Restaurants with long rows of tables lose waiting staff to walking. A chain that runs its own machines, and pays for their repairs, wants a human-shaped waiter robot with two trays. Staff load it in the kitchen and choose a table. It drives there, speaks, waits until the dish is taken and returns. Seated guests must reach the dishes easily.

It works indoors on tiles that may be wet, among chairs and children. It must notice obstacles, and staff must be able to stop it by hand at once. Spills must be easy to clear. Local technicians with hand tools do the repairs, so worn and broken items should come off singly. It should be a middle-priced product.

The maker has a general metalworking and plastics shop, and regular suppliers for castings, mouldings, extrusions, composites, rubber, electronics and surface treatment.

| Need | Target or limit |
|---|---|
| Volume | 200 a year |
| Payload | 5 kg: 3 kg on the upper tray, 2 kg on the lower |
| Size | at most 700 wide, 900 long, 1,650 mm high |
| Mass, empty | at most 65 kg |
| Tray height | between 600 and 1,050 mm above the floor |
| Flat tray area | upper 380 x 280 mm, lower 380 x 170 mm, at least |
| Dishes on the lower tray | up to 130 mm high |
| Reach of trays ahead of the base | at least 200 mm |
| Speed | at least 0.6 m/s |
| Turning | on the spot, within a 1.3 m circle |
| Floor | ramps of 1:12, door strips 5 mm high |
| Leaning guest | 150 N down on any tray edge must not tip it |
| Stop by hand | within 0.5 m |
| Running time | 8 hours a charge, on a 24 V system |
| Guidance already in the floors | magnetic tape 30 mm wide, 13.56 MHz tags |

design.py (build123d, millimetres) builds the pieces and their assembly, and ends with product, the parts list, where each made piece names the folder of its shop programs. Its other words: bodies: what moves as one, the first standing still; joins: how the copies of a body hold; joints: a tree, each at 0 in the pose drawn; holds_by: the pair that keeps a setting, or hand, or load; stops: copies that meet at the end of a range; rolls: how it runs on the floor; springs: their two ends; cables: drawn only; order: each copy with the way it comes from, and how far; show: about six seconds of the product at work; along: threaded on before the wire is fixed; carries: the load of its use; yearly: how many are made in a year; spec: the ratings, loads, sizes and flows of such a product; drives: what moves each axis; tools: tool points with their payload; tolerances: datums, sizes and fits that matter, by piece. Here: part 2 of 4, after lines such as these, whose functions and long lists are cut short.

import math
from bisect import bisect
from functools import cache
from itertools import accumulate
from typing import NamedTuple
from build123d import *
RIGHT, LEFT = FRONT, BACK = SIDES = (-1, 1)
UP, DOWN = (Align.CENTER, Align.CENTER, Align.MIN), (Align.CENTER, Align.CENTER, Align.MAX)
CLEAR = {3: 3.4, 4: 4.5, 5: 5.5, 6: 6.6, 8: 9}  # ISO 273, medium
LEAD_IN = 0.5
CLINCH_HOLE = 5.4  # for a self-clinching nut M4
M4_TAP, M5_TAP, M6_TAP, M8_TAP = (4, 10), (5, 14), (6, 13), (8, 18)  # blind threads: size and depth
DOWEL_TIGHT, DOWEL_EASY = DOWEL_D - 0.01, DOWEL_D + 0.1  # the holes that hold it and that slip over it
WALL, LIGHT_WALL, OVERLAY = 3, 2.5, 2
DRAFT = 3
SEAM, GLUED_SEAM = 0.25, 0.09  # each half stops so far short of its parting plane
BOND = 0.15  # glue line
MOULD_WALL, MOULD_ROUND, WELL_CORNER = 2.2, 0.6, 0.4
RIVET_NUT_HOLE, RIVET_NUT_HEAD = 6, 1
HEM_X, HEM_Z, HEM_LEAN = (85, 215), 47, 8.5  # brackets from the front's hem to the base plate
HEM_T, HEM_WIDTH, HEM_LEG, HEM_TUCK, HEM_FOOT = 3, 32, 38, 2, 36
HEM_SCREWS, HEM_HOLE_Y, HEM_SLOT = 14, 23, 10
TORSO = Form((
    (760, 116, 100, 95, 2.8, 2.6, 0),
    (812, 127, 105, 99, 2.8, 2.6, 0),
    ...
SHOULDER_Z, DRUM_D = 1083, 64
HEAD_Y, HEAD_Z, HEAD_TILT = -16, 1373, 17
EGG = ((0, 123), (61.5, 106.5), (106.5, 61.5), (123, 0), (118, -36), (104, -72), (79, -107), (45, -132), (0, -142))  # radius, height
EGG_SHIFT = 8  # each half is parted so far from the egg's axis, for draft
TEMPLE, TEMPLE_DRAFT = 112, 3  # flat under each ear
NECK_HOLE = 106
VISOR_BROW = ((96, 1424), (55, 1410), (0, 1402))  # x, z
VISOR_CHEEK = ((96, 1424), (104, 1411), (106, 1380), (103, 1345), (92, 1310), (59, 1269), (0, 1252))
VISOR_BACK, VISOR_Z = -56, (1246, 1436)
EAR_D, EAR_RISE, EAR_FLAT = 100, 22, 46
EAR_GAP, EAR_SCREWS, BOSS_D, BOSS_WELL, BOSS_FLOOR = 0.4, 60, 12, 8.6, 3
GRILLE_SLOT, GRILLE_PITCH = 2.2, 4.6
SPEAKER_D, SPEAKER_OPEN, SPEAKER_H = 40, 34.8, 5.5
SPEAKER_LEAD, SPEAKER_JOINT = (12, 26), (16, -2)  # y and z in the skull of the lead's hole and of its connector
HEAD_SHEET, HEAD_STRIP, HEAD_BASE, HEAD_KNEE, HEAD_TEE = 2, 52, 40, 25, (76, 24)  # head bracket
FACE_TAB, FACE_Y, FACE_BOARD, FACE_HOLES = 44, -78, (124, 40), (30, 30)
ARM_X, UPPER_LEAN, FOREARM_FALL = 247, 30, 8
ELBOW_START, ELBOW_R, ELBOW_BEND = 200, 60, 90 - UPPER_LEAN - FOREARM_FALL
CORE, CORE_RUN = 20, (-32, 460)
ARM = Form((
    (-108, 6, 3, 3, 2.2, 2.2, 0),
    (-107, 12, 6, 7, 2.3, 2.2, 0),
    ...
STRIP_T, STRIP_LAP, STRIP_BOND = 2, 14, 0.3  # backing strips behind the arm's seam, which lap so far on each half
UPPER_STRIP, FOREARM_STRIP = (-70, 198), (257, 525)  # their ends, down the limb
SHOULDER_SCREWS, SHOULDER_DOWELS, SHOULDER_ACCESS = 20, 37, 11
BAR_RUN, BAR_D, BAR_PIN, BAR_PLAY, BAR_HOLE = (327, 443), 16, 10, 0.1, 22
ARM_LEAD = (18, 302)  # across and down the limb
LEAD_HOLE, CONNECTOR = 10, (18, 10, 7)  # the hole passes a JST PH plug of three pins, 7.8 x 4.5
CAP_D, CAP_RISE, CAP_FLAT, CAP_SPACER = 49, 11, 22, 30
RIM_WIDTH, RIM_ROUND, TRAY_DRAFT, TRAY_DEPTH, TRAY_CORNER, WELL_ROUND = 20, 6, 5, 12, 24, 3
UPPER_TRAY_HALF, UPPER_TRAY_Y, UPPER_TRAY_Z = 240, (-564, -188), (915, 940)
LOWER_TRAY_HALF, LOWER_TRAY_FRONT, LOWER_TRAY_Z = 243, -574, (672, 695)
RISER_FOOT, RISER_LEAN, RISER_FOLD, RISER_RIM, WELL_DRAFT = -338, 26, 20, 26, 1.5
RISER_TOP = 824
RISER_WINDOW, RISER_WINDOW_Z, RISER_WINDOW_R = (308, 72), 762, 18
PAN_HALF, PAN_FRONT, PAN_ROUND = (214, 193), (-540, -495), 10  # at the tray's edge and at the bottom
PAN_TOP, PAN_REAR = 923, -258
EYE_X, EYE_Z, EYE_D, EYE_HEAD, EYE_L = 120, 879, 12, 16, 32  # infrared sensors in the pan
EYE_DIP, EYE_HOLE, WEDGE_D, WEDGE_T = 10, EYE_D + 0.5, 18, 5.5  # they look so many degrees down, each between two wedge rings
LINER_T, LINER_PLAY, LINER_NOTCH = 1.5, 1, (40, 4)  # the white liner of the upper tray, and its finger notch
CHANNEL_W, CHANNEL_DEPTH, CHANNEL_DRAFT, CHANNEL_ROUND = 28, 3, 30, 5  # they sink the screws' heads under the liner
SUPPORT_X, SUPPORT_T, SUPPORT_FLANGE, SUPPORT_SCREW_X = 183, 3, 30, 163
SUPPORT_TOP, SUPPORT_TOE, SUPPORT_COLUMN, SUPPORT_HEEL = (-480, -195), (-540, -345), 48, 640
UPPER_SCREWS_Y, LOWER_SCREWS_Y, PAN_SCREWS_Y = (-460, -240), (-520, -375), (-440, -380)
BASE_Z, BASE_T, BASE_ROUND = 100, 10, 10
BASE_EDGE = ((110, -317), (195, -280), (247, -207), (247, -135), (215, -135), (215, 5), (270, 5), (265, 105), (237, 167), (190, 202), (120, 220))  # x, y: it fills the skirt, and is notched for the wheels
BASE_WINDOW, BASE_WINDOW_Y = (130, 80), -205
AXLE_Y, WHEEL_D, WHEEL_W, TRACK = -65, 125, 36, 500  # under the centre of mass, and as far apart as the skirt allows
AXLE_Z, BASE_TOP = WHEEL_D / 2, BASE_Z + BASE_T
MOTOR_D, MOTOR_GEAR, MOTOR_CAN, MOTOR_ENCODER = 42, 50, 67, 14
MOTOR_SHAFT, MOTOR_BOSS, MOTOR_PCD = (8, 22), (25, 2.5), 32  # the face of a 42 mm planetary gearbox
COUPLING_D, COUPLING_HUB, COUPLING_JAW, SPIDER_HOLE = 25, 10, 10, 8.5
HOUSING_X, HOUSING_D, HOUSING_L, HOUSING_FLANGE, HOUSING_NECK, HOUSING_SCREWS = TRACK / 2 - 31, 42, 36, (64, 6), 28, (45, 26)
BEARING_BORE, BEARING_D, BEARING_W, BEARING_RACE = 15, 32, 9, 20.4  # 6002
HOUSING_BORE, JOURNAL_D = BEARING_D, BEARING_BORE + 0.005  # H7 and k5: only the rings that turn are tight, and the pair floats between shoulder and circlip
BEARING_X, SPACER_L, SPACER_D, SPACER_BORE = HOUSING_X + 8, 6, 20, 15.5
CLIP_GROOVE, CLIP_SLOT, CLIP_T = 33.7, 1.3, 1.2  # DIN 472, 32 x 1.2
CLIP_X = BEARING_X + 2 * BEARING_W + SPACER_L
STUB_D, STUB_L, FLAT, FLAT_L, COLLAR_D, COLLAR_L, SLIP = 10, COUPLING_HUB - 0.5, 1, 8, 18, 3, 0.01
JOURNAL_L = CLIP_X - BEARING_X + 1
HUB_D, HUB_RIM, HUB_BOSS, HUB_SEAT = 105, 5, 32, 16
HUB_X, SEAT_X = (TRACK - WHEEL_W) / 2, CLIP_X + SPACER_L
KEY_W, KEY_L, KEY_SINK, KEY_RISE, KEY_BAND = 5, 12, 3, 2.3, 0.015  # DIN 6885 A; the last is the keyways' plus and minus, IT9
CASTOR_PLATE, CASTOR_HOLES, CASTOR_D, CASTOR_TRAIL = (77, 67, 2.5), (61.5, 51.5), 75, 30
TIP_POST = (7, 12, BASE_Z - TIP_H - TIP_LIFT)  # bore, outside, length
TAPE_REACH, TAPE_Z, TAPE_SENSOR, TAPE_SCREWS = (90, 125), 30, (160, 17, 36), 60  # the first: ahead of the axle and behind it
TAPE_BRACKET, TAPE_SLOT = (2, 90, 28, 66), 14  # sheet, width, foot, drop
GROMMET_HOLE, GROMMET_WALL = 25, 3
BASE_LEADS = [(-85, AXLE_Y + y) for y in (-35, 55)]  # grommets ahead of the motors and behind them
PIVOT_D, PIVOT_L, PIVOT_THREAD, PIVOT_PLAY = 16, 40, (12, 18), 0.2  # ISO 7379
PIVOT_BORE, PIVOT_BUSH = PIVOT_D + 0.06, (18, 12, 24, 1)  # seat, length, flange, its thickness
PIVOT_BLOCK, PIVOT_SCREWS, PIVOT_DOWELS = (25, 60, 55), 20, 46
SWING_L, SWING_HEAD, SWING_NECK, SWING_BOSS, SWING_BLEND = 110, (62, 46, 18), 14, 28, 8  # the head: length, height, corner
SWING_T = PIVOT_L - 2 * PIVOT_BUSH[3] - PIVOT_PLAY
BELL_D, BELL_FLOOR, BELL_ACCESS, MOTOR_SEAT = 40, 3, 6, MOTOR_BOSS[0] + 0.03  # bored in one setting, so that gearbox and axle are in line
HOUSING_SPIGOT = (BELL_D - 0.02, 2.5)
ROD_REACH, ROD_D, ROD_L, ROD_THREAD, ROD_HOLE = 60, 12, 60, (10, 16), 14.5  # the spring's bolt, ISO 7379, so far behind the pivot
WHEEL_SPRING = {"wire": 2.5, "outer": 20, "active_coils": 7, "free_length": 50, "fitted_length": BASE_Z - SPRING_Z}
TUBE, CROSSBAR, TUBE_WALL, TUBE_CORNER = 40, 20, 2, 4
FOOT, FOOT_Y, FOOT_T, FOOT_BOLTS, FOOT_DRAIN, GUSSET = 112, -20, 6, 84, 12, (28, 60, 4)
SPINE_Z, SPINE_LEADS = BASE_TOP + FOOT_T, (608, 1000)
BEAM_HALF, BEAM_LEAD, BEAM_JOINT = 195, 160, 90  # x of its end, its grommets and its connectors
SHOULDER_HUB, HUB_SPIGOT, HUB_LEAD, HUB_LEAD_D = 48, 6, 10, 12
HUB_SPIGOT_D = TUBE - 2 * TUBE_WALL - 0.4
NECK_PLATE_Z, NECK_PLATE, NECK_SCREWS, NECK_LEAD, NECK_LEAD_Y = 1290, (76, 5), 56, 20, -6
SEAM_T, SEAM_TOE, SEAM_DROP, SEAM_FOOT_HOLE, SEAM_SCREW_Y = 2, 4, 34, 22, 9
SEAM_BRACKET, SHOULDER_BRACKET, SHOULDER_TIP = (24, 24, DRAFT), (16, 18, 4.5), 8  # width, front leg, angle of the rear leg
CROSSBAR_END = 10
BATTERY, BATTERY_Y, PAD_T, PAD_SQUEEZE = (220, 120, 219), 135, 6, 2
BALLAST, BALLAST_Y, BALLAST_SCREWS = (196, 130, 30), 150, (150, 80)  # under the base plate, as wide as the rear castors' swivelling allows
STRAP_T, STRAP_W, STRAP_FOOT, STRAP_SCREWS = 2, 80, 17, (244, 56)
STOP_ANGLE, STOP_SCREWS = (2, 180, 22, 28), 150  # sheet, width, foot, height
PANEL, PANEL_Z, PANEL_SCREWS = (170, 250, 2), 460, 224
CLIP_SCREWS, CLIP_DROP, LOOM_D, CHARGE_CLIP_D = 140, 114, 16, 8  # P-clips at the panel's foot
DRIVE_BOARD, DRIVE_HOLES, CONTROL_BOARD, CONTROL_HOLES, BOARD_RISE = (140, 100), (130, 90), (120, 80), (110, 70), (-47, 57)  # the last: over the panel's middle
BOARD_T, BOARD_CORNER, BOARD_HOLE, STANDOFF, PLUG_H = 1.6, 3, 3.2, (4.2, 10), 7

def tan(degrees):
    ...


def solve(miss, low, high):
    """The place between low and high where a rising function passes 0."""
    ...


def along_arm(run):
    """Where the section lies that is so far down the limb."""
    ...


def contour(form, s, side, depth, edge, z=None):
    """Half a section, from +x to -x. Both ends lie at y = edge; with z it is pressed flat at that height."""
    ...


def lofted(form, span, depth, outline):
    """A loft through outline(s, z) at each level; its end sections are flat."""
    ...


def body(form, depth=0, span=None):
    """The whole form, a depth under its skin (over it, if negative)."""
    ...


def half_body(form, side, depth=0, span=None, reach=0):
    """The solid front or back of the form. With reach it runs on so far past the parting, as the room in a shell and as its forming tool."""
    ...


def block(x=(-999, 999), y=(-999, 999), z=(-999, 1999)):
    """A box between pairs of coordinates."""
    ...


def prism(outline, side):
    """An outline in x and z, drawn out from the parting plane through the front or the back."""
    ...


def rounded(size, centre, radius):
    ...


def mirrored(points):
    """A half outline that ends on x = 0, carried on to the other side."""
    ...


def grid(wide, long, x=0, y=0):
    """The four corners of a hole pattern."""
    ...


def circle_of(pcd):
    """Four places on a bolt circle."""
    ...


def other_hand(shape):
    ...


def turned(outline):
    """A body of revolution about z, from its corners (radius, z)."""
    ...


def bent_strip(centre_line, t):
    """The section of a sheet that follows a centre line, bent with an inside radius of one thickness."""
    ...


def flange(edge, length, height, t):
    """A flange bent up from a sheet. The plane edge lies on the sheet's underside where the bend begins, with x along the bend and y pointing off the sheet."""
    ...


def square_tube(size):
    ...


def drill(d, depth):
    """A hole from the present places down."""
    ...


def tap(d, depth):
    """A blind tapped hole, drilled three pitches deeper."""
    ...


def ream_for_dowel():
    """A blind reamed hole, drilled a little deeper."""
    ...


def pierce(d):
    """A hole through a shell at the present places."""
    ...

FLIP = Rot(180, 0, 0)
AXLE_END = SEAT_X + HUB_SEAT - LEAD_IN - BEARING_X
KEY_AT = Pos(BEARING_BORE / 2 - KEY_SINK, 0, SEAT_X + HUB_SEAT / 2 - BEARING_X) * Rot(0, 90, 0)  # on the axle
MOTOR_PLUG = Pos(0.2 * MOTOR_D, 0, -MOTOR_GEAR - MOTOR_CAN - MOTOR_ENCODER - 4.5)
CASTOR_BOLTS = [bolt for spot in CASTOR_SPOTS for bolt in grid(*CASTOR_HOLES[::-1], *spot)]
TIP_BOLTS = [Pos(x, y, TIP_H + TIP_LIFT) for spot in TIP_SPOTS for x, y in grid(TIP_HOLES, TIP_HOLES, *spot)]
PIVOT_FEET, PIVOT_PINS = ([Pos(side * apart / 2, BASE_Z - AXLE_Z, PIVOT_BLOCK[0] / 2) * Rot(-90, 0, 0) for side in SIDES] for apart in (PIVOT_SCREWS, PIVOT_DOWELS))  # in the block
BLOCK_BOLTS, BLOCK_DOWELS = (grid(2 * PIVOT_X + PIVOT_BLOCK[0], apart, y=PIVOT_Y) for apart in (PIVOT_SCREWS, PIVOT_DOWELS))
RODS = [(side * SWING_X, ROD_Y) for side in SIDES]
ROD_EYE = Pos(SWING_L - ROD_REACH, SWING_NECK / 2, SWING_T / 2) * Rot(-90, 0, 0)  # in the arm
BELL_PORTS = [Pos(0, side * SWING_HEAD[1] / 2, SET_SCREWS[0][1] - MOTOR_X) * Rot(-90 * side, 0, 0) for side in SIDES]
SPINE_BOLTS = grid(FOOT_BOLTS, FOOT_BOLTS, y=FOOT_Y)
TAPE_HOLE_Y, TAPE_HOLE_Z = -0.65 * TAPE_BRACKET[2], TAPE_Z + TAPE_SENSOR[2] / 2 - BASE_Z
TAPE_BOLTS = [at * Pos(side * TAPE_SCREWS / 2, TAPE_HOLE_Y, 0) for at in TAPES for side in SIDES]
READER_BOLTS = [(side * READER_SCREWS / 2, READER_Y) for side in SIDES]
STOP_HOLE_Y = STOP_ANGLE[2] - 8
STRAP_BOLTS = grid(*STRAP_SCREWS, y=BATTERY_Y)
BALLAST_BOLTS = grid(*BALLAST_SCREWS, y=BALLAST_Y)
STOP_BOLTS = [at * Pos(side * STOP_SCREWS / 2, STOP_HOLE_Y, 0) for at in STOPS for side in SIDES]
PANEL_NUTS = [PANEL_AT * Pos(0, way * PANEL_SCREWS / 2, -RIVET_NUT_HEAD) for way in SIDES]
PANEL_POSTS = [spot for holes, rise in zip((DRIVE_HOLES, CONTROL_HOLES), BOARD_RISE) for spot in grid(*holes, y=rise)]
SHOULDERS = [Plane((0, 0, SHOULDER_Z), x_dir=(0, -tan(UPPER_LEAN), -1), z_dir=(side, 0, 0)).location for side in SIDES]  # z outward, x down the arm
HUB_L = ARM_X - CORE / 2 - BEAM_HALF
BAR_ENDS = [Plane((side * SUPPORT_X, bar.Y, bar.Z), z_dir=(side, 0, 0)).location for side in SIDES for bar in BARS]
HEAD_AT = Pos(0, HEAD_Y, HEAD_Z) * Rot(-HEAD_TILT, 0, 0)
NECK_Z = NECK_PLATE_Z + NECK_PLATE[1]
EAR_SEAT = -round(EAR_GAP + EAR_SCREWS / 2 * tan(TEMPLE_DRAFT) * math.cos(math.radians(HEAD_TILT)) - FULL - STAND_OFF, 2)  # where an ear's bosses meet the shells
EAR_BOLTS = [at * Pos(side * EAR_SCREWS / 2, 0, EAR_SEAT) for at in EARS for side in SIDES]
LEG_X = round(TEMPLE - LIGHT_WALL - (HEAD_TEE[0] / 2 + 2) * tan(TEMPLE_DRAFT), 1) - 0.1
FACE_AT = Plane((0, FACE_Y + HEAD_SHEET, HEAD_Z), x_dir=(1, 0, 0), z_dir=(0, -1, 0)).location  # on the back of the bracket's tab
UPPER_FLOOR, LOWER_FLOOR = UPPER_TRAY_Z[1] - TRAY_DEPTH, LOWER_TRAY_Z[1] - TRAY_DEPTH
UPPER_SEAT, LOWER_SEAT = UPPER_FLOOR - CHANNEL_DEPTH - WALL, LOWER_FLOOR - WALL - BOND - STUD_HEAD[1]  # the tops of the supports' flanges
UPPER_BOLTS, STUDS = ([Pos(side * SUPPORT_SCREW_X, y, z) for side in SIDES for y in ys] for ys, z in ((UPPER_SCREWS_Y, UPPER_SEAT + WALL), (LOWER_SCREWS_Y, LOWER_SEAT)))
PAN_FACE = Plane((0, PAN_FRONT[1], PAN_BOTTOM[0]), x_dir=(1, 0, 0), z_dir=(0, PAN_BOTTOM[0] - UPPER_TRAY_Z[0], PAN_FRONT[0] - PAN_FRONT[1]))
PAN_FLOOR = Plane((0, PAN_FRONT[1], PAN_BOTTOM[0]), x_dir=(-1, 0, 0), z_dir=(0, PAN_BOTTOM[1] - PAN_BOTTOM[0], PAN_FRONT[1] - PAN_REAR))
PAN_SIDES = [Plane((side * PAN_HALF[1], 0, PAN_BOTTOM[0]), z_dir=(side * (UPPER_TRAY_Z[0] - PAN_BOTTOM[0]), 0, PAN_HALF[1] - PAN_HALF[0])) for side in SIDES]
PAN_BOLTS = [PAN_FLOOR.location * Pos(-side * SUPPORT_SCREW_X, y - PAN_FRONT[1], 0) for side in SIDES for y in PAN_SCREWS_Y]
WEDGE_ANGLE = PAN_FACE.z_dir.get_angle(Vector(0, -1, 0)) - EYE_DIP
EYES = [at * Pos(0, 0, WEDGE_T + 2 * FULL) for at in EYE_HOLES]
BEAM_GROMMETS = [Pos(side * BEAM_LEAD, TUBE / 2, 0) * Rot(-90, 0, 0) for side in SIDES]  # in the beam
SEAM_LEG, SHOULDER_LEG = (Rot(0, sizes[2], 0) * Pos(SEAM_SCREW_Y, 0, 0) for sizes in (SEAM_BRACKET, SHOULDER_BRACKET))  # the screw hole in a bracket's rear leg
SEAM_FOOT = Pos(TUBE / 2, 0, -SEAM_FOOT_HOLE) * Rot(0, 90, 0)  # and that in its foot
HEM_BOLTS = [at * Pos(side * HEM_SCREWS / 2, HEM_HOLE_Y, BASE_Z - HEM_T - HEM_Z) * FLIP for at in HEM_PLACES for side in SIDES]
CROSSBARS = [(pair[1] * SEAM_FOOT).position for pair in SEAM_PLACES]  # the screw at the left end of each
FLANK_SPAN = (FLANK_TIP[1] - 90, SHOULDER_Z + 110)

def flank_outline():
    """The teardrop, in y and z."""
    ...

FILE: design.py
def drum(inset):
    """The red barrel between torso and left arm."""
    top = ARM_X - ARM.rows[5][2] - 1 - inset
    with BuildPart() as barrel:
        with Locations(SHOULDERS[1] * Pos(0, 0, top)):
            Cone(DRUM_D / 2 - inset + 30 * tan(DRAFT), DRUM_D / 2 - inset, 30, align=DOWN)
        fillet(barrel.edges().filter_by(GeomType.CIRCLE).sort_by(Axis.X)[-1], 2 * OVERLAY - inset)
    return barrel.part


@cache
def left_trim(side):
    """Half of the drum on its teardrop. It is parted at the torso's seam, and comes off the hub with the shell that it is bonded to."""
    with BuildPart() as trim:
        with BuildSketch(Plane.YZ):
            add(flank_outline())
        extrude(amount=ARM_X)
        add(body(TORSO, -BOND - OVERLAY, FLANK_SPAN), mode=Mode.INTERSECT)
        add(drum(0))
        add(block(y=(side * SEAM, side * 999)), mode=Mode.INTERSECT)
        add(half_body(TORSO, side, -BOND, FLANK_SPAN), mode=Mode.SUBTRACT)
        add(drum(OVERLAY), mode=Mode.SUBTRACT)
        with Locations(SHOULDERS[1] * Pos(0, 0, ARM_X)):
            drill(SHOULDER_HUB + 2, 20)
    return trim.part


def make_left_shoulder_trim():
    return left_trim(FRONT)


def make_left_back_trim():
    return left_trim(BACK)


def make_right_shoulder_trim():
    return other_hand(make_left_shoulder_trim())


def make_right_back_trim():
    return other_hand(make_left_back_trim())


# ---------------------------------------------------------------- arms

ARM_REACH = 8  # the room in a half runs so far past its parting
STRAIGHT_ARM, STRIP_DEPTH = ARM._replace(step=10, limb=False), LIGHT_WALL + STRIP_BOND
ARM_LEAD_AT = along_arm(ARM_LEAD[1]) * Pos(-ARM_LEAD[0], 0, 0)


def arm_half(side, holes):
    with BuildPart() as half:
        add(half_body(ARM, side))
        add(half_body(ARM, side, LIGHT_WALL, reach=ARM_REACH), mode=Mode.SUBTRACT)
        for place, d in holes:
            with Locations(place * Rot(90 * side, 0, 0)):
                drill(d, 60)
    return half.part


INNER_ARM_HOLES = [(Pos(), SHOULDER_HUB + 2), *((along_arm(run), BAR_HOLE) for run in BAR_RUN), (ARM_LEAD_AT, LEAD_HOLE)]
OUTER_ARM_HOLES = [(Pos(), CAP_D + 1)]
SHOULDER_HOLES = ((FRONT, SHOULDER_SCREWS, CLEAR[6]), (FRONT, SHOULDER_DOWELS, DOWEL_EASY), (BACK, SHOULDER_SCREWS, SHOULDER_ACCESS))  # in the core: wall, distance and size of each pair


@cache
def make_left_inner_arm():
    return arm_half(FRONT, INNER_ARM_HOLES)


@cache
def make_left_outer_arm():
    return arm_half(BACK, OUTER_ARM_HOLES)


def make_right_inner_arm():
    return other_hand(make_left_inner_arm())


def make_right_outer_arm():
    return other_hand(make_left_outer_arm())


def strip_section(s, z):
    """Its laps on the inner and the outer half, then its hollow side and its two rims."""
    curves = [contour(STRAIGHT_ARM, s, side, STRIP_DEPTH, 0, z) for side in SIDES]
    laps = [Edge.make_spline([curve @ (k * STRIP_LAP / 6 / curve.length) for k in range(7)], parameters=list(range(7))) for curve in curves]
    tips = [lap @ 1 + Vector(0, 0, side * STRIP_T).cross(lap % 1) for lap, side in zip(laps, SIDES)]
    hollow = Edge.make_spline([tips[0], laps[0] @ 0 - Vector(STRIP_T, 0), tips[1]], parameters=[0, 1, 2])
    return [*laps, hollow, *(Edge.make_line(lap @ 1, tip) for lap, tip in zip(laps, tips))]


@cache
def backing_strip(span):
    """It laps one edge of an arm's seam from inside, and locates the outer half on the inner. Its mirror image takes the other edge."""
    with BuildPart() as strip:
        add(lofted(STRAIGHT_ARM, span, STRIP_DEPTH, strip_section))
    return strip.part


def make_upper_arm_strip():
    return backing_strip(UPPER_STRIP)


def make_forearm_strip():
    return backing_strip(FOREARM_STRIP)


def make_mirrored_upper_arm_strip():
    return other_hand(make_upper_arm_strip())


def make_mirrored_forearm_strip():
    return other_hand(make_forearm_strip())


@cache
def make_left_arm_core():
    elbow = [ELBOW_START + k * math.radians(ELBOW_BEND) * ELBOW_R / 2 for k in range(3)]
    start, *bend, end = (along_arm(run).position for run in (CORE_RUN[0], *elbow, CORE_RUN[1]))
    with BuildPart() as core:
        with BuildLine() as path:
            Line(start, bend[0])
            ThreePointArc(*bend)
            Line(bend[-1], end)
        with BuildSketch(Plane(start)):
            add(square_tube(CORE))
        sweep(path=path.line)
        for side, apart, d in SHOULDER_HOLES:
            with Locations(*(Pos(0, 0, way * apart / 2) * Rot(90 * side, 0, 0) for way in SIDES)):
                drill(d, CORE)
        with Locations(Rot(90, 0, 0)):
            Cylinder(CLEAR[4] / 2, 2 * CORE, mode=Mode.SUBTRACT)  # for the cap's screw
        with Locations(*(along_arm(run) * Rot(90, 0, 0) for run in BAR_RUN)):
            Cylinder(BAR_PIN / 2, 2 * CORE, mode=Mode.SUBTRACT)
    return core.part


def make_right_arm_core():
    return other_hand(make_left_arm_core())


BAR_L = ARM_X - CORE / 2 - SUPPORT_X


def make_tray_bar():
    with BuildPart() as bar:
        Cylinder(BAR_D / 2, BAR_L, align=UP)
        Cylinder((BAR_PIN - BAR_PLAY) / 2, BAR_L + CORE, align=UP)
        ends = bar.edges().group_by(Axis.Z)
        chamfer(ends[0] + ends[-1], LEAD_IN)
        with Locations(FLIP):
            tap(*M8_TAP)
    return bar.part


def dome(d, rise, flat, inset=0):
    """A cap that stands on z = 0: a short drafted rim, a round shoulder and a flat top."""
    rim, top = d / 2 - inset, rise - inset
    with BuildPart() as cap:
        with BuildSketch(Plane.XZ):
            with BuildLine():
                Line((0, 0), (rim, 0))
                Bezier((rim, 0), (rim - 0.08 * top, 0.8 * top), ((rim + flat / 2) / 2, top), (flat / 2, top))
                Polyline((flat / 2, top), (0, top), (0, 0))
            make_face()
        revolve(axis=Axis.Z)
    return cap.part


def screw_well(d, floor, radius=0):
    """A drafted well for a screw's head, or the boss round it, from its floor up."""
    with BuildPart() as well:
        add(turned([(0, floor), (d / 2, floor), (d / 2 + 30 * tan(1), floor + 30), (0, floor + 30)]))
        if radius:
            fillet(well.edges().sort_by(Axis.Z)[0], radius)
    return well.part


def shoulder_cap_block():
    with BuildPart() as cap:
        add(dome(CAP_D, CAP_RISE, CAP_FLAT))
        add(screw_well(BOSS_WELL, BOSS_FLOOR, WELL_CORNER), mode=Mode.SUBTRACT)
    return cap.part


def make_shoulder_cap():
    with BuildPart() as room:
        add(dome(CAP_D, CAP_RISE, CAP_FLAT, MOULD_WALL))
        add(screw_well(BOSS_D, 0), mode=Mode.SUBTRACT)
        fillet(room.edges(Select.LAST).filter_by(GeomType.CIRCLE).sort_by(Axis.Z)[-1], MOULD_ROUND)
    with BuildPart() as cap:
        add(shoulder_cap_block())
        add(room.part, mode=Mode.SUBTRACT)
        Hole(CLEAR[4] / 2)
    return cap.part


# ---------------------------------------------------------------- head; face and skull are drawn along the egg's axis, the visor upright

SKULL_LEADS = [Pos(side * TEMPLE, *SPEAKER_LEAD) * Rot(0, 90 * side, 0) for side in SIDES]
HEAD_BOLTS = {side: [HEAD_AT.inverse() * at for at in EAR_BOLTS if (at.position.Y - HEAD_Y) * side > 0] for side in SIDES}


@cache
def egg(side, depth=0):
    """The shape of the head's front or back, a depth under its skin."""
    line = Edge.make_spline(EGG, tangents=[(1, 0), (-1, 0)])
    points = [line @ (k / 40) + (line % (k / 40)).cross(Vector(0, 0, depth)) for k in range(41)]
    with BuildPart() as shape:
        with BuildSketch(Plane((0, -side * EGG_SHIFT, 0), x_dir=(0, -side, 0), z_dir=(-side, 0, 0))):
            with BuildLine():
                meridian = Spline([(abs(p.X), p.Y) for p in points], tangents=[(1, 0), (-1, 0)])
                Line(meridian @ 1, meridian @ 0)
            make_face()
        revolve(axis=Axis((0, -side * EGG_SHIFT, 0), (0, 0, 1)))
        for way in SIDES:
            split(bisect_by=Plane((way * (TEMPLE - depth), 0, 0), z_dir=(way, side * tan(TEMPLE_DRAFT), 0)), keep=Keep.BOTTOM)
    return shape.part


def head_half(side):
    with BuildPart() as half:
        add(egg(side))
        add(block(y=(side * SEAM, side * 999)), mode=Mode.INTERSECT)
        add(egg(side, LIGHT_WALL), mode=Mode.SUBTRACT)
        with Locations(*HEAD_BOLTS[side]):
            pierce(CLEAR[4])
    return half.part


def visor_outline():
    with BuildSketch(mode=Mode.PRIVATE) as outline:
        with BuildLine():
            Spline(mirrored(VISOR_BROW))
            Spline(mirrored(VISOR_CHEEK))
        make_face()
        fillet(outline.vertices(), 6)
    return outline.face()


def make_face_shell():
    with BuildPart() as face:
        add(head_half(FRONT))
        add(prism(visor_outline(), FRONT).moved(HEAD_AT.inverse()), mode=Mode.SUBTRACT)
    return face.part


def make_skull():
    with BuildPart() as skull:
        add(head_half(BACK))
        with Locations(HEAD_AT.inverse() * Pos(0, 0, HEAD_Z)):
            drill(NECK_HOLE, 200)
        with Locations(*SKULL_LEADS):
            drill(LEAD_HOLE, 3 * WALL)
    return skull.part


VISOR_DEPTH = LIGHT_WALL + BOND
VISOR_UPRIGHT = Rot(-HEAD_TILT, 0, 0)


def make_visor():
    """Smoked acrylic, bonded behind the face's opening. It is drawn upright, about the head's middle."""
    with BuildPart() as visor:
        add(egg(FRONT, VISOR_DEPTH).moved(VISOR_UPRIGHT))
        add(block(y=(-999, VISOR_BACK - HEAD_Y), z=[z - HEAD_Z for z in VISOR_Z]), mode=Mode.INTERSECT)
        add(egg(FRONT, VISOR_DEPTH + OVERLAY).moved(VISOR_UPRIGHT), mode=Mode.SUBTRACT)
    return visor.part


SPEAKER_Z = EAR_RISE - MOULD_WALL - 1


def ear_block():
    with BuildPart() as ear:
        add(dome(EAR_D, EAR_RISE, EAR_FLAT))
        with GridLocations(EAR_SCREWS, 0, 2, 1):
            add(screw_well(BOSS_WELL, EAR_SEAT + BOSS_FLOOR, WELL_CORNER), mode=Mode.SUBTRACT)
    return ear.part


def make_ear():
    ring, top = SPEAKER_D / 2 + 0.2, EAR_RISE - MOULD_WALL
    with BuildPart() as room:
        add(dome(EAR_D, EAR_RISE, EAR_FLAT, MOULD_WALL))
        with GridLocations(EAR_SCREWS, 0, 2, 1):
            add(screw_well(BOSS_D, EAR_SEAT - 1), mode=Mode.SUBTRACT)
        fillet(room.edges().filter_by(GeomType.BSPLINE), MOULD_ROUND)
    with BuildPart() as ear:
        add(ear_block())
        add(room.part, mode=Mode.SUBTRACT)
        add(turned([(SPEAKER_OPEN / 2, top), (SPEAKER_OPEN / 2, SPEAKER_Z), (ring, SPEAKER_Z), (ring, SPEAKER_Z - 2), (ring + 1.3, SPEAKER_Z - 2), (ring + 1.4, top)]))  # the speaker's seat
        with GridLocations(EAR_SCREWS, 0, 2, 1):
            add(screw_well(BOSS_D, EAR_SEAT - 1) & block(z=(EAR_SEAT - 1, 0)))
            Hole(CLEAR[4] / 2)
        for side in SIDES:  # the bosses end on the drafted temple
            with Locations(Pos(side * EAR_SCREWS / 2, 0, EAR_SEAT) * Rot(0, side * TEMPLE_DRAFT, 0)):
                drill(2 * BOSS_D, 2)
        with BuildSketch(Plane.XY.offset(top)):
            for k in range(-3, 4):
                with Locations((0, k * GRILLE_PITCH)):
                    SlotOverall(round(2 * math.sqrt((SPEAKER_OPEN / 2 - 1) ** 2 - (k * GRILLE_PITCH) ** 2)), GRILLE_SLOT)
        extrude(amount=MOULD_WALL, mode=Mode.SUBTRACT)
    return ear.part


def make_head_bracket():
    """It stands on the neck plate, reaches up to both temples, and carries the face board on a tab."""
    t, ear_z, leg = HEAD_SHEET, HEAD_Z - NECK_Z, LEG_X - HEAD_SHEET / 2
    half = [(leg, ear_z), (leg, ear_z - HEAD_KNEE), (HEAD_BASE, t / 2)]
    with BuildPart() as bracket:
        with BuildSketch(Plane.XZ.offset(-HEAD_Y)):
            add(bent_strip([*half, *((-x, z) for x, z in half[::-1])], t))
        extrude(amount=HEAD_STRIP / 2, both=True)
        with BuildSketch(*(Plane.YZ.offset(side * leg) for side in SIDES)):
            with Locations((HEAD_Y, ear_z)):
                RectangleRounded(*HEAD_TEE, 8)
        extrude(amount=t / 2, both=True)
        with BuildSketch(Plane.YZ):
            add(bent_strip([(HEAD_Y, t / 2), (FACE_Y + t / 2, t / 2), (FACE_Y + t / 2, ear_z + FACE_TAB / 2)], t))
        extrude(amount=FACE_TAB / 2, both=True)
        fillet(bracket.edges().filter_by(Axis.Y).group_by(Axis.Z)[-1], 4)
        with Locations(*(Pos(0, HEAD_Y + side * EAR_SCREWS / 2, ear_z) * Rot(0, 90, 0) for side in SIDES)):
            Hole(CLINCH_HOLE / 2)
        with Locations(*(Pos(0, 0, -NECK_Z) * FACE_AT * Pos(x, y, 0) for x, y in grid(*FACE_HOLES))):
            Hole(STANDOFF[0] / 2, 2 * t)
        with GridLocations(NECK_SCREWS, 0, 2, 1):
            Hole(CLEAR[5] / 2, 2 * t)
        with Locations((0, NECK_LEAD_Y)):
            Hole(NECK_LEAD / 2, 2 * t)
    return bracket.part


# ---------------------------------------------------------------- trays

FOLD_SHIFT = tan((90 - RISER_LEAN) / 2)  # the fold moves back by so much for each millimetre of depth
RISER_OPENING = rounded(RISER_WINDOW, (0, RISER_WINDOW_Z), RISER_WINDOW_R)


def upper_tray_body(inset):
    """The upper tray as a solid: its show side at inset 0, its forming tool at the wall's thickness."""
    (front, rear), (low, high), below = UPPER_TRAY_Y, UPPER_TRAY_Z, 10
    size, top = Vector(2 * UPPER_TRAY_HALF, rear - front), high - inset
    foot, well = inset - below * tan(TRAY_DRAFT), RIM_WIDTH - inset + inset * tan(TRAY_DRAFT)
    with BuildPart() as tray:
        with BuildSketch(Plane((0, (front + rear) / 2, low - below))):
            RectangleRounded(size.X - 2 * foot, size.Y - 2 * foot, TRAY_CORNER - foot)
        extrude(amount=top - low + below, taper=TRAY_DRAFT)
        with BuildSketch(Plane((0, (front + rear) / 2, top))):
            RectangleRounded(size.X - 2 * well, size.Y - 2 * well, TRAY_CORNER / 2 + inset)
        extrude(amount=-TRAY_DEPTH, taper=TRAY_DRAFT, mode=Mode.SUBTRACT)
        for z, radius in ((top, RIM_ROUND - inset), (top - TRAY_DEPTH, WELL_ROUND + inset)):
            fillet(tray.edges().filter_by_position(Axis.Z, z - 0.1, z + 0.1), radius)
        with BuildSketch(Plane((0, sum(UPPER_SCREWS_Y) / 2, top - TRAY_DEPTH))):
            with GridLocations(2 * SUPPORT_SCREW_X, 0, 2, 1):
                SlotCenterToCenter(UPPER_SCREWS_Y[1] - UPPER_SCREWS_Y[0], CHANNEL_W + 2 * inset * tan(45 - CHANNEL_DRAFT / 2), rotation=90)
        extrude(amount=-CHANNEL_DEPTH, taper=CHANNEL_DRAFT, mode=Mode.SUBTRACT)
        fillet(tray.edges(Select.LAST).group_by(Axis.Z)[-1], CHANNEL_ROUND - inset)
    return tray.part


def make_upper_tray():
    with BuildPart() as tray:
        add(upper_tray_body(0))
        split(bisect_by=Plane.XY.offset(UPPER_TRAY_Z[0]))
        add(upper_tray_body(WALL), mode=Mode.SUBTRACT)
        with Locations(*UPPER_BOLTS):
            pierce(CLEAR[4] + 1)
    return tray.part


def liner_body(inset):
    """The liner as a solid that runs on above its edge: its underside at inset 0, its forming tool at the wall's thickness."""
    margin = RIM_WIDTH + TRAY_DEPTH * tan(TRAY_DRAFT) + LINER_PLAY + inset * (1 - tan(TRAY_DRAFT))
    with BuildPart() as liner:
        with BuildSketch(Plane.XY.offset(inset)):
            RectangleRounded(2 * (UPPER_TRAY_HALF - margin), UPPER_TRAY_Y[1] - UPPER_TRAY_Y[0] - 2 * margin, TRAY_CORNER / 2 - inset)
        extrude(amount=2 * TRAY_DEPTH, taper=-TRAY_DRAFT)
        fillet(liner.edges().group_by(Axis.Z)[0], WELL_ROUND + LINER_T - inset)
    return liner.part


NOTCH_AT = Pos(0, (UPPER_TRAY_Y[0] - UPPER_TRAY_Y[1]) / 2 + RIM_WIDTH + LINER_PLAY, TRAY_DEPTH)


def make_tray_liner():
    """It lies in the upper tray's well, catches what is spilt, and lifts out for washing."""
    with BuildPart() as liner:
        add(liner_body(0))
        split(bisect_by=Plane.XY.offset(TRAY_DEPTH), keep=Keep.BOTTOM)
        add(liner_body(LINER_T), mode=Mode.SUBTRACT)
        with Locations(NOTCH_AT):
            drill(*LINER_NOTCH)
    return liner.part


def deck_and_riser(inset, depth, corner, draft):
    """A deck that folds up into the riser, a depth under the lower tray's rim and inset from its edge: the solid below it, or with a negative draft that above it."""
    low, high, top, foot = LOWER_TRAY_Z[0] - 15, RISER_TOP + 15, LOWER_TRAY_Z[1] - depth, RISER_FOOT + depth * FOLD_SHIFT
    with BuildPart() as shape:
        wide = low if draft > 0 else high
        grow = (LOWER_TRAY_Z[0] - wide) * tan(draft) - inset
        with BuildSketch(Plane.XY.offset(wide)) as plan:
            with Locations((0, LOWER_TRAY_FRONT - grow)):
                Rectangle(2 * (LOWER_TRAY_HALF + grow), PAN_REAR + 40 - LOWER_TRAY_FRONT + 2 * grow, align=(Align.CENTER, Align.MIN))
            fillet(plan.vertices().group_by(Axis.Y)[0], corner + abs(LOWER_TRAY_Z[0] - wide) * tan(abs(draft)))
        extrude(amount=math.copysign(high - low, draft), taper=abs(draft))
        with BuildSketch(Plane.YZ) as above:
            Polygon((LOWER_TRAY_FRONT - 50, top), (foot, top), (foot + (high + 10 - top) * tan(RISER_LEAN), high + 10), (LOWER_TRAY_FRONT - 50, high + 10), align=None)
            fillet(above.vertices().sort_by_distance((foot, top))[0], RISER_FOLD + depth)
        extrude(amount=300, both=True, mode=Mode.SUBTRACT if draft > 0 else Mode.INTERSECT)
    return shape.part


def lower_tray_body(inset):
    """The lower tray with its riser as a solid: its show side at inset 0, its forming tool at the wall's thickness."""
    with BuildPart() as tray:
        add(deck_and_riser(inset, inset, TRAY_CORNER - inset, DRAFT))
        add(deck_and_riser(RISER_RIM - inset, TRAY_DEPTH + inset, TRAY_CORNER / 2 + inset, -WELL_DRAFT), mode=Mode.SUBTRACT)
        for depth, radius in ((inset, RIM_ROUND - inset), (TRAY_DEPTH + inset, WELL_ROUND + inset)):
            fillet([e for e in tray.edges() if borders(e, depth)], radius)
    return tray.part


def borders(edge, depth):
    """Whether an edge runs round the lower tray's deck and riser, at that depth under the rim."""
    centre = Vector(0, RISER_FOOT - RISER_FOLD * FOLD_SHIFT, LOWER_TRAY_Z[1] + RISER_FOLD)
    normal = Vector(0, 1, -tan(RISER_LEAN)).normalized()

    def under(p):
        p = Vector(0, p.Y, p.Z) - centre
        return (-p.Z if p.Y < 0 else p.dot(normal) if p.cross(normal).X < 0 else p.length) - RISER_FOLD

    crosses = abs((edge % 0.5).X) > 0.999 and edge.center().Y > LOWER_TRAY_FRONT / 2 + RISER_FOOT / 2
    return not crosses and all(abs(under(edge @ t) - depth) < 0.01 for t in (0, 0.5, 1))


def make_lower_tray():
    with BuildPart() as tray:
        add(lower_tray_body(0))
        add(block(y=(-999, PAN_REAR), z=(LOWER_TRAY_Z[0], RISER_TOP)), mode=Mode.INTERSECT)
        add(lower_tray_body(WALL), mode=Mode.SUBTRACT)
        add(prism(RISER_OPENING, FRONT), mode=Mode.SUBTRACT)
    return tray.part


def pan_body(inset):
    """The pan under the upper tray as a solid, running on above and behind."""
    top, rear = PAN_TOP + 12, PAN_REAR + 25
    with BuildPart() as pan:
        add(block(y=(-999, rear), z=(0, top)))
        for wall in (PAN_FACE, PAN_FLOOR, *PAN_SIDES):
            split(bisect_by=wall.offset(-inset), keep=Keep.BOTTOM)
        fillet([e for e in pan.edges() if e.center().Z < top - 1 and e.center().Y < rear - 1], PAN_ROUND - inset)
    return pan.part


def make_tray_pan():
    with BuildPart() as pan:
        add(pan_body(0))
        add(block(y=(-999, PAN_REAR), z=(0, PAN_TOP)), mode=Mode.INTERSECT)
        add(pan_body(WALL), mode=Mode.SUBTRACT)
        with Locations(*PAN_BOLTS):
            pierce(CLEAR[4] + 1)
        with Locations(*EYES):
            drill(EYE_HOLE, EYE_L / 2)
        with Locations(BAR_ENDS[1]):
            Hole((BAR_D + 2) / 2)
    return pan.part


def make_sensor_wedge():
    with BuildPart() as wedge:
        add(make_ring(EYE_HOLE, WEDGE_D, 2 * WEDGE_T))
        split(bisect_by=Plane(Pos(0, 0, WEDGE_T) * Rot(WEDGE_ANGLE, 0, 0)), keep=Keep.BOTTOM)
    return wedge.part


@cache
def make_left_tray_support():
    """A C of sheet: its top arm lies in the pan, its column behind the riser and its toe under the lower tray. Its open edges are broken on both faces."""
    t, top, toe = SUPPORT_T, UPPER_SEAT - 2 * SUPPORT_T, LOWER_SEAT - 2 * SUPPORT_T
    sill = PAN_FLOOR.offset(-WALL - 2 * t)
    on_sill = lambda y: sill.origin + sill.y_dir * (y - PAN_FRONT[1])
    column = lambda z, back=0: (RISER_FOOT + (TRAY_DEPTH + WALL) * FOLD_SHIFT + 2 + back + (z - LOWER_FLOOR + WALL) * tan(RISER_LEAN), z)
    throat = on_sill(solve(lambda y: on_sill(y).Y - column(on_sill(y).Z)[0], *SUPPORT_TOP))
    nose, knee = on_sill(SUPPORT_TOP[0] + 10), solve(lambda z: column(z, SUPPORT_COLUMN)[0] - SUPPORT_TOP[1], toe, top)
    inward = lambda at, along: Plane((SUPPORT_X, at.Y, at.Z), x_dir=along, z_dir=(-1, 0, 0))
    with BuildPart() as support:
        with BuildSketch(Plane.YZ.offset(SUPPORT_X)) as web:
            corners = [(SUPPORT_TOP[0], top - 30), (nose.Y, nose.Z), (throat.Y, throat.Z), column(toe), (SUPPORT_TOE[0], toe), (SUPPORT_TOE[0], toe - 18),
                       column(SUPPORT_HEEL, SUPPORT_COLUMN), (SUPPORT_TOP[1], knee), (SUPPORT_TOP[1], top), (SUPPORT_TOP[0], top)]
            Polygon(*corners, align=None)
            fillet([web.vertices().sort_by_distance(corners[k])[0] for k in (0, 1, 2, 3, 5, 6, 7)], t)
        extrude(amount=-t)
        for (front, rear), z in ((SUPPORT_TOP, top), (SUPPORT_TOE, toe)):
            add(flange(inward(Vector(0, (front + rear) / 2, z), (0, -1, 0)), rear - front, SUPPORT_FLANGE, t))
        add(flange(inward(on_sill(sum(PAN_SCREWS_Y) / 2), sill.y_dir), PAN_SCREWS_Y[1] - PAN_SCREWS_Y[0] + 24, SUPPORT_FLANGE, t))
        with Locations(*UPPER_BOLTS[2:], *STUDS[2:], *PAN_BOLTS[2:]):
            drill(CLINCH_HOLE, WALL + 2 * t)
        with Locations(*BAR_ENDS[2:]):
            drill(CLEAR[8], t)
    return support.part


def make_right_tray_support():
    return other_hand(make_left_tray_support())

# ---------------------------------------------------------------- chassis


def make_base_plate():
    spots = lambda *places: [(at.position.X, at.position.Y) for at in places]
    plain = ((CLEAR[8], [*CASTOR_BOLTS, *BLOCK_BOLTS, *SPINE_BOLTS]), (DOWEL_EASY, BLOCK_DOWELS), (GROMMET_HOLE, BASE_LEADS))
    tapped = ((ROD_THREAD[0], RODS), (6, [*spots(*TIP_BOLTS), *BALLAST_BOLTS]), (5, [*STRAP_BOLTS, *spots(*TAPE_BOLTS, *STOP_BOLTS, *HEM_BOLTS)]), (4, READER_BOLTS))
    with BuildPart() as plate:
        with BuildSketch() as outline:
            Polygon(*BASE_EDGE, *((-x, y) for x, y in BASE_EDGE[::-1]), align=None)
            with Locations((0, BASE_WINDOW_Y)):
                Rectangle(*BASE_WINDOW, mode=Mode.SUBTRACT)
            fillet(outline.vertices(), BASE_ROUND)
        extrude(amount=BASE_T)
        for d, places in (*plain, *tapped):
            with Locations(*places):
                Hole(d / 2)
    return plate.part


def make_swing_arm():
    """One piece for both sides. The gearbox is screwed to z = 0, the coupling runs in the bell, and the bearing housing closes it."""
    with BuildPart() as arm:
        with BuildSketch() as outline:
            RectangleRounded(*SWING_HEAD)
            Rectangle(SWING_L, SWING_NECK, align=(Align.MIN, Align.CENTER))
            with Locations((SWING_L, 0)):
                Circle(SWING_BOSS / 2)
            fillet([v for v in outline.vertices() if math.isclose(abs(v.Y), SWING_NECK / 2)], SWING_BLEND)
        extrude(amount=SWING_T)
        with Locations((0, 0, SWING_T)):
            drill(BELL_D, SWING_T - BELL_FLOOR)
        Hole(MOTOR_SEAT / 2)
        with Locations((SWING_L, 0)):
            Hole(PIVOT_BUSH[0] / 2)
        ends = arm.faces().sort_by(Axis.Z)
        chamfer([mouth.edge() for face in (ends[0], ends[-1]) for mouth in face.inner_wires()], LEAD_IN)
        with Locations(*circle_of(MOTOR_PCD)):
            Hole(CLEAR[4] / 2)
        with Locations(*((x, y, SWING_T) for x, y in grid(*HOUSING_SCREWS))):
            tap(*M5_TAP)
        with Locations(ROD_EYE):
            drill(ROD_HOLE, SWING_NECK)
        with Locations(*BELL_PORTS):
            drill(BELL_ACCESS, SWING_HEAD[1] / 2)
    return arm.part


def make_bearing_housing():
    (spigot_d, spigot_l), (flange_d, flange_t), seat, groove, c = HOUSING_SPIGOT, HOUSING_FLANGE, BEARING_X - HOUSING_X, CLIP_X - HOUSING_X, LEAD_IN
    spigot, rim, outer, bore, neck = spigot_d / 2, flange_d / 2, HOUSING_D / 2, HOUSING_BORE / 2, HOUSING_NECK / 2
    with BuildPart() as housing:
        add(turned([(neck, -spigot_l), (spigot - c, -spigot_l), (spigot, c - spigot_l), (spigot, 0), (rim - c, 0), (rim, c), (rim, flange_t - c), (rim - c, flange_t), (outer, flange_t),
                    (outer, HOUSING_L - c), (outer - c, HOUSING_L), (bore + c, HOUSING_L), (bore, HOUSING_L - c), (bore, seat), (neck, seat)]))
        with Locations((0, 0, groove + CLIP_SLOT)):
            drill(CLIP_GROOVE, CLIP_SLOT)
        with Locations(*grid(*HOUSING_SCREWS)):
            Hole(CLEAR[5] / 2)
    return housing.part


def make_axle():
    """Its collar's face lies on z = 0; the stub for the coupling points down and the wheel's seat up."""
    stub, collar, seat, c = (STUB_D - SLIP) / 2, COLLAR_D / 2, BEARING_BORE / 2, LEAD_IN
    journal, low = JOURNAL_L, -COLLAR_L - STUB_L
    with BuildPart() as axle:
        add(turned([(0, low), (stub - c, low), (stub, low + c), (stub, -COLLAR_L), (collar, -COLLAR_L), (collar, 0), (JOURNAL_D / 2, 0), (JOURNAL_D / 2, journal),
                    (seat - SLIP / 2, journal + c), (seat - SLIP / 2, AXLE_END - c), (seat - c, AXLE_END), (0, AXLE_END)]))
        add(block((STUB_D / 2 - FLAT, STUB_D), z=(low, low + FLAT_L)), mode=Mode.SUBTRACT)
        with BuildSketch(Plane(KEY_AT)):
            SlotOverall(KEY_L, KEY_W)
        extrude(amount=KEY_SINK, mode=Mode.SUBTRACT)
        with Locations((0, 0, AXLE_END)):
            tap(*M5_TAP)
    return axle.part


def make_bearing_spacer():
    with BuildPart() as spacer:
        Cylinder(SPACER_D / 2, SPACER_L, align=UP)
        Hole(SPACER_BORE / 2)
    return spacer.part


def make_wheel_hub():
    """Dished toward the robot, so that its rim overhangs the bearing housing and keeps hair out."""
    outer, dish, boss, bore, c = HUB_D / 2, HUB_D / 2 - HUB_RIM, HUB_BOSS / 2, BEARING_BORE / 2, LEAD_IN
    floor, end = SEAT_X - HUB_X, SEAT_X - HUB_X + HUB_SEAT
    with BuildPart() as hub:
        add(turned([(dish, 0), (outer - 2 * c, 0), (outer, 2 * c), (outer, WHEEL_W - 2 * c), (outer - 2 * c, WHEEL_W), (boss, WHEEL_W), (boss, end - c), (boss - c, end),
                    (bore, end), (bore, floor + c), (bore + c, floor), (dish, floor)]))
        add(block((0, bore + KEY_RISE), (-KEY_W / 2, KEY_W / 2), (0, end)), mode=Mode.SUBTRACT)
    return hub.part


def make_pivot_block():
    """The pivot screw runs along z; the block hangs under the base plate by its +y face, where two dowels keep the wheel from toeing."""
    thick, long, high = PIVOT_BLOCK
    with BuildPart() as pivot:
        with Locations((0, BASE_Z - AXLE_Z)):
            Box(long, high, thick, align=(Align.CENTER, Align.MAX, Align.MIN))
        Hole(PIVOT_THREAD[0] / 2)
        with Locations(*PIVOT_FEET):
            tap(*M8_TAP)
        with Locations(*PIVOT_PINS):
            ream_for_dowel()
    return pivot.part


def make_wheel_spring():
    with BuildPart() as coil:
        Cylinder(WHEEL_SPRING["outer"] / 2, WHEEL_SPRING["fitted_length"], align=UP)
        Hole(WHEEL_SPRING["outer"] / 2 - WHEEL_SPRING["wire"])
    return coil.part


def make_anti_tip_post():
    return make_ring(*TIP_POST)


def make_sensor_bracket():
    """An angle under the base plate; its slots set the tape sensor's height."""
    t, width, foot, drop = TAPE_BRACKET
    with BuildPart() as bracket:
        with BuildSketch(Plane.YZ):
            add(bent_strip([(-foot, -t / 2), (-t / 2, -t / 2), (-t / 2, -drop)], t))
        extrude(amount=width / 2, both=True)
        fillet(bracket.edges().filter_by(Axis.Y).group_by(Axis.Z)[0] + bracket.edges().filter_by(Axis.Z).group_by(Axis.Y)[0], 5)
        with Locations(*((side * TAPE_SCREWS / 2, TAPE_HOLE_Y) for side in SIDES)):
            Hole(CLEAR[5] / 2)
        with BuildSketch(Plane.XZ):
            with Locations(*((side * TAPE_SCREWS / 2, TAPE_HOLE_Z) for side in SIDES)):
                SlotOverall(TAPE_SLOT, CLEAR[4], rotation=90)
        extrude(amount=t, mode=Mode.SUBTRACT)
    return bracket.part


# ---------------------------------------------------------------- frame


def make_spine_foot():
    with BuildPart() as foot:
        with BuildSketch():
            with Locations((0, FOOT_Y)):
                RectangleRounded(FOOT, FOOT, 10)
        extrude(amount=FOOT_T)
        with Locations(*SPINE_BOLTS):
            Hole(CLEAR[8] / 2)
        Hole(FOOT_DRAIN / 2)
    return foot.part


def make_gusset():
    (wide, high, t), snipe = GUSSET, 5
    with BuildPart() as gusset:
        with BuildSketch(Plane.XZ):
            Polygon((snipe, 0), (wide, 0), (wide, snipe), (snipe, high), (0, high), (0, snipe), align=None)
        extrude(amount=t / 2, both=True)
    return gusset.part


def make_spine():
    with BuildPart() as spine:
        extrude(square_tube(TUBE), SHOULDER_Z - TUBE / 2 - SPINE_Z, dir=(0, 0, 1))
        for d, heights in ((GROMMET_HOLE, SPINE_LEADS), (RIVET_NUT_HOLE, [at.position.Z for at in PANEL_NUTS])):
            with Locations(*(Pos(0, TUBE / 2, z - SPINE_Z) * Rot(-90, 0, 0) for z in heights)):
                drill(d, TUBE / 2)
    return spine.part


def make_shoulder_beam():
    with BuildPart() as beam:
        extrude(Plane.YZ * square_tube(TUBE), BEAM_HALF, both=True)
        Hole(GROMMET_HOLE / 2)  # the head's lead passes straight up to the neck
        with Locations(*BEAM_GROMMETS):
            drill(GROMMET_HOLE, TUBE / 2)
    return beam.part


def make_neck_post():
    with BuildPart() as post:
        extrude(square_tube(TUBE), NECK_PLATE_Z - SHOULDER_Z - TUBE / 2, dir=(0, 0, 1))
    return post.part


def make_neck_plate():
    with BuildPart() as plate:
        Cylinder(NECK_PLATE[0] / 2, NECK_PLATE[1], align=UP)
        with Locations((0, NECK_LEAD_Y)):
            Hole(NECK_LEAD / 2)
        with GridLocations(NECK_SCREWS, 0, 2, 1):
            Hole(5 / 2)
    return plate.part


def make_shoulder_hub():
    """Welded into the beam's end; the arm's core is bolted to its bare face, on two dowels that set the trays level."""
    with BuildPart() as hub:
        Cylinder(SHOULDER_HUB / 2, HUB_L, align=UP)
        Cylinder(HUB_SPIGOT_D / 2, HUB_SPIGOT, align=DOWN)
        ends = hub.edges().group_by(Axis.Z)
        chamfer(ends[0] + ends[-1], 2 * LEAD_IN)
        with Locations(*((side * SHOULDER_SCREWS / 2, 0, HUB_L) for side in SIDES)):
            tap(*M6_TAP)
        with Locations(*((side * SHOULDER_DOWELS / 2, 0, HUB_L) for side in SIDES)):
            ream_for_dowel()
        with Locations((0, 0, HUB_L)):
            tap(*M4_TAP)
        with Locations(*((0, side * HUB_LEAD) for side in SIDES)):
            Hole(HUB_LEAD_D / 2)
    return hub.part


def crossbar(level):
    reach = round(CROSSBARS[level].X, 1)
    with BuildPart() as bar:
        extrude(Plane.YZ * square_tube(CROSSBAR), round(reach + CROSSBAR_END), both=True)
        with Locations(*(Pos(side * reach, 0, 0) * Rot(90, 0, 0) for side in SIDES)):
            Hole(CLEAR[5] / 2)
    return bar.part


def make_hem_crossbar():
    return crossbar(0)


def make_hip_crossbar():
    return crossbar(1)


def make_waist_crossbar():
    return crossbar(2)


def make_chest_crossbar():
    return crossbar(3)


def shell_bracket(width, leg, angle, hole):
    """Bonded inside a front shell, it reaches across the seam for the back shell's screw, and its foot is screwed to a crossbar."""
    t, heel = SEAM_T, (TUBE - SEAM_T) / 2
    with BuildPart() as bracket:
        with BuildSketch(Plane.XZ):
            add(bent_strip([(-leg, -t / 2 - leg * tan(SEAM_TOE)), (0, -t / 2), (heel, -t / 2 - heel * tan(angle)), (heel, -SEAM_DROP)], t))
        extrude(amount=width / 2, both=True)
        with Locations(hole, SEAM_FOOT):
            Hole(CLINCH_HOLE / 2, 2 * t)
    return bracket.part


def make_seam_bracket():
    return shell_bracket(*SEAM_BRACKET, SEAM_LEG)


def make_shoulder_bracket():
    """Narrower, and with a tapered front leg, for the tight curve of the shoulder."""
    width, leg, _ = SHOULDER_BRACKET
    with BuildPart() as bracket:
        add(shell_bracket(*SHOULDER_BRACKET, SHOULDER_LEG))
        with BuildSketch(Plane.XY.rotated((0, -SEAM_TOE, 0))):
            Polygon((-SEAM_T, width / 2), (-leg - 1, width / 2), (-leg - 1, SHOULDER_TIP / 2), align=None)
            mirror(about=Plane.XZ)
        extrude(amount=2 * SEAM_T, both=True, mode=Mode.SUBTRACT)
    return bracket.part


def make_hem_bracket():
    """Its leg is bonded inside the hem, and its slotted foot is screwed under the base plate, which takes a kick."""
    t, slope, top = HEM_T, HEM_LEG / 2 * tan(HEM_LEAN), BASE_Z - HEM_Z - HEM_T / 2
    with BuildPart() as bracket:
        with BuildSketch(Plane.YZ):
            add(bent_strip([(t / 2 + slope, -HEM_LEG / 2), (t / 2 - slope, HEM_LEG / 2), (t / 2 + HEM_TUCK, top), (HEM_FOOT, top)], t))
        extrude(amount=HEM_WIDTH / 2, both=True)
        fillet(bracket.edges().filter_by(Axis.Z).group_by(Axis.Y)[-1], 5)
        with BuildSketch(Plane.XY.offset(top)):
            with Locations(*((side * HEM_SCREWS / 2, HEM_HOLE_Y) for side in SIDES)):
                SlotOverall(HEM_SLOT, CLEAR[5], rotation=90)
        extrude(amount=t, both=True, mode=Mode.SUBTRACT)
    return bracket.part


def make_battery_strap():
    t, side, top = STRAP_T, BATTERY[0] / 2 + 1 + STRAP_T / 2, BATTERY[2] + PAD_T - PAD_SQUEEZE + STRAP_T / 2
    half = [(side + STRAP_FOOT, t / 2), (side, t / 2), (side, top)]
    with BuildPart() as strap:
        with BuildSketch(Plane.XZ):
            add(bent_strip([*half, *((-x, z) for x, z in half[::-1])], t))
        extrude(amount=STRAP_W / 2, both=True)
        ends = strap.edges().filter_by(Axis.Z).group_by(Axis.X)
        fillet(ends[0] + ends[-1], 5)
        with Locations(*grid(*STRAP_SCREWS)):
            Hole(CLEAR[5] / 2)
    return strap.part


def make_battery_stop():
    t, width, foot, high = STOP_ANGLE
    with BuildPart() as stop:
        with BuildSketch(Plane.YZ):
            add(bent_strip([(foot, t / 2), (t / 2, t / 2), (t / 2, high)], t))
        extrude(amount=width / 2, both=True)
        fillet(stop.edges().filter_by(Axis.Y).group_by(Axis.Z)[-1] + stop.edges().filter_by(Axis.Z).group_by(Axis.Y)[-1], 5)
        with Locations(*((side * STOP_SCREWS / 2, STOP_HOLE_Y) for side in SIDES)):
            Hole(CLEAR[5] / 2)
    return stop.part


def make_ballast():
    """It hangs under the base plate by four screws, and keeps the robot from nodding."""
    with BuildPart() as ballast:
        Box(*BALLAST, align=DOWN)
        with Locations(*grid(*BALLAST_SCREWS)):
            Hole(CLEAR[6] / 2)
    return ballast.part


def make_board_panel():
    with BuildPart() as panel:
        with BuildSketch():
            RectangleRounded(*PANEL[:2], 8)
        extrude(amount=PANEL[2])
        with GridLocations(0, PANEL_SCREWS, 1, 2):
            Hole(CLEAR[4] / 2)
        with Locations(*((side * CLIP_SCREWS / 2, -CLIP_DROP) for side in SIDES)):
            Hole(CLINCH_HOLE / 2)
        with Locations(*PANEL_POSTS):
            Hole(STANDOFF[0] / 2)
    return panel.part


def bare_board(size, holes):
    with BuildPart() as board:
        with BuildSketch():
            RectangleRounded(*size, BOARD_CORNER)
        extrude(amount=BOARD_T)
        with Locations(*grid(*holes)):
            Hole(BOARD_HOLE / 2)
    return board.part


def make_drive_board():
    return bare_board(DRIVE_BOARD, DRIVE_HOLES)


def make_control_board():
    return bare_board(CONTROL_BOARD, CONTROL_HOLES)


def make_face_board():
    return bare_board(FACE_BOARD, FACE_HOLES)


# ---------------------------------------------------------------- bought units


def make_gearbox():
    with BuildPart() as box:
        Cylinder(MOTOR_D / 2, MOTOR_GEAR, align=DOWN)
        chamfer(box.edges(), 0.4)
        Cylinder(MOTOR_BOSS[0] / 2, MOTOR_BOSS[1], align=UP)
        with Locations(*circle_of(MOTOR_PCD)):
            drill(4, 8)
        Cylinder(MOTOR_SHAFT[0] / 2 + 0.1, 16, mode=Mode.SUBTRACT)
    return box.part


def make_motor():
    with BuildPart() as motor:
        with Locations((0, 0, -MOTOR_GEAR)):
            Cylinder(MOTOR_D / 2 - 0.1, MOTOR_CAN, align=DOWN)
            fillet(motor.edges().group_by(Axis.Z)[0], 1.2)
            Cylinder(0.45 * MOTOR_D, MOTOR_CAN + MOTOR_ENCODER, align=DOWN)  # the encoder under its cap
        with Locations(MOTOR_PLUG):
            Box(5, 15, 4.5, align=UP)
            Box(3.6, 13, 3.5, align=UP, mode=Mode.SUBTRACT)
    return motor.part


def make_motor_shaft():
    d, length = MOTOR_SHAFT
    with BuildPart() as shaft:
        with Locations((0, 0, length)):
            Cylinder(d / 2, length + 8, align=DOWN)
        chamfer(shaft.edges().group_by(Axis.Z)[-1], 0.4)
        add(block((d / 2 - FLAT, d), z=(length - 16, length)), mode=Mode.SUBTRACT)
    return shaft.part


def jaws(turn, wide):
    with BuildSketch(mode=Mode.PRIVATE) as section:
        with PolarLocations(0, 2, turn):
            Polygon((0, 0), *((COUPLING_D, side * COUPLING_D * tan(wide / 2)) for side in SIDES), align=None)
        Circle(COUPLING_D / 2 + (wide > 40), mode=Mode.INTERSECT)
        Circle(STUB_D / 2 + 2, mode=Mode.SUBTRACT)
    return section.sketch


def make_coupling_hub(bore, turn):
    with BuildPart() as hub:
        Cylinder(COUPLING_D / 2, COUPLING_HUB, align=UP)
        extrude(Plane.XY.offset(COUPLING_HUB) * jaws(turn, 40), COUPLING_JAW - 0.5, dir=(0, 0, 1))
        Hole(bore / 2)
        with Locations(Pos(COUPLING_D / 2, 0, COUPLING_HUB / 2) * Rot(0, 90, 0)):
            drill(4, COUPLING_D / 2)
    return hub.part


def make_coupling_spider():
    with BuildPart() as spider:
        Cylinder(COUPLING_D / 2, COUPLING_JAW, align=UP)
        for turn in (0, 90):
            extrude(jaws(turn, 40.5), COUPLING_JAW, dir=(0, 0, 1), mode=Mode.SUBTRACT)
        Hole(SPIDER_HOLE / 2)
    return spider.part


def make_ring(bore, outer, length):
    """Washers, spacers and a bearing's rings."""
    with BuildPart() as ring:
        Cylinder(outer / 2, length, align=UP)
        Hole(bore / 2)
    return ring.part


def make_circlip():
    with BuildPart() as clip:
        with BuildSketch():
            Circle(CLIP_GROOVE / 2)
            with Locations((0, -0.6)):
                Circle(CLIP_GROOVE / 2 - 2.6, mode=Mode.SUBTRACT)
            with Locations((5.5, -13), (-5.5, -13)):
                Circle(2.6)  # lugs
                Circle(1.25, mode=Mode.SUBTRACT)
            Rectangle(6.6, CLIP_GROOVE, align=(Align.CENTER, Align.MAX), mode=Mode.SUBTRACT)
        extrude(amount=CLIP_T)
    return clip.part


def make_key():
    with BuildPart() as key:
        with BuildSketch():
            SlotOverall(KEY_L, KEY_W)
        extrude(amount=KEY_W)
        chamfer(key.edges().group_by(Axis.Z)[0] + key.edges().group_by(Axis.Z)[-1], 0.3)
    return key.part


def make_tyre():
    with BuildPart() as tyre:
        Cylinder(WHEEL_D / 2, WHEEL_W, align=UP)
        fillet(tyre.edges().filter_by(GeomType.CIRCLE), 5)
        Hole(HUB_D / 2 + 0.05)
    return tyre.part


def make_castor_plate():
    with BuildPart() as plate:
        with BuildSketch():
            RectangleRounded(*CASTOR_PLATE[:2], 6)
        extrude(amount=-CASTOR_PLATE[2])
        with GridLocations(*CASTOR_HOLES, 2, 2):
            Hole(8.2 / 2)
        add(turned([(0, -2.5), (18, -2.5), (23, -6.5), (5, -6.5), (5, -14.2), (7.4, -14.2), (4.8, -16.6), (0, -16.6)]))  # upper race and king pin
    return plate.part
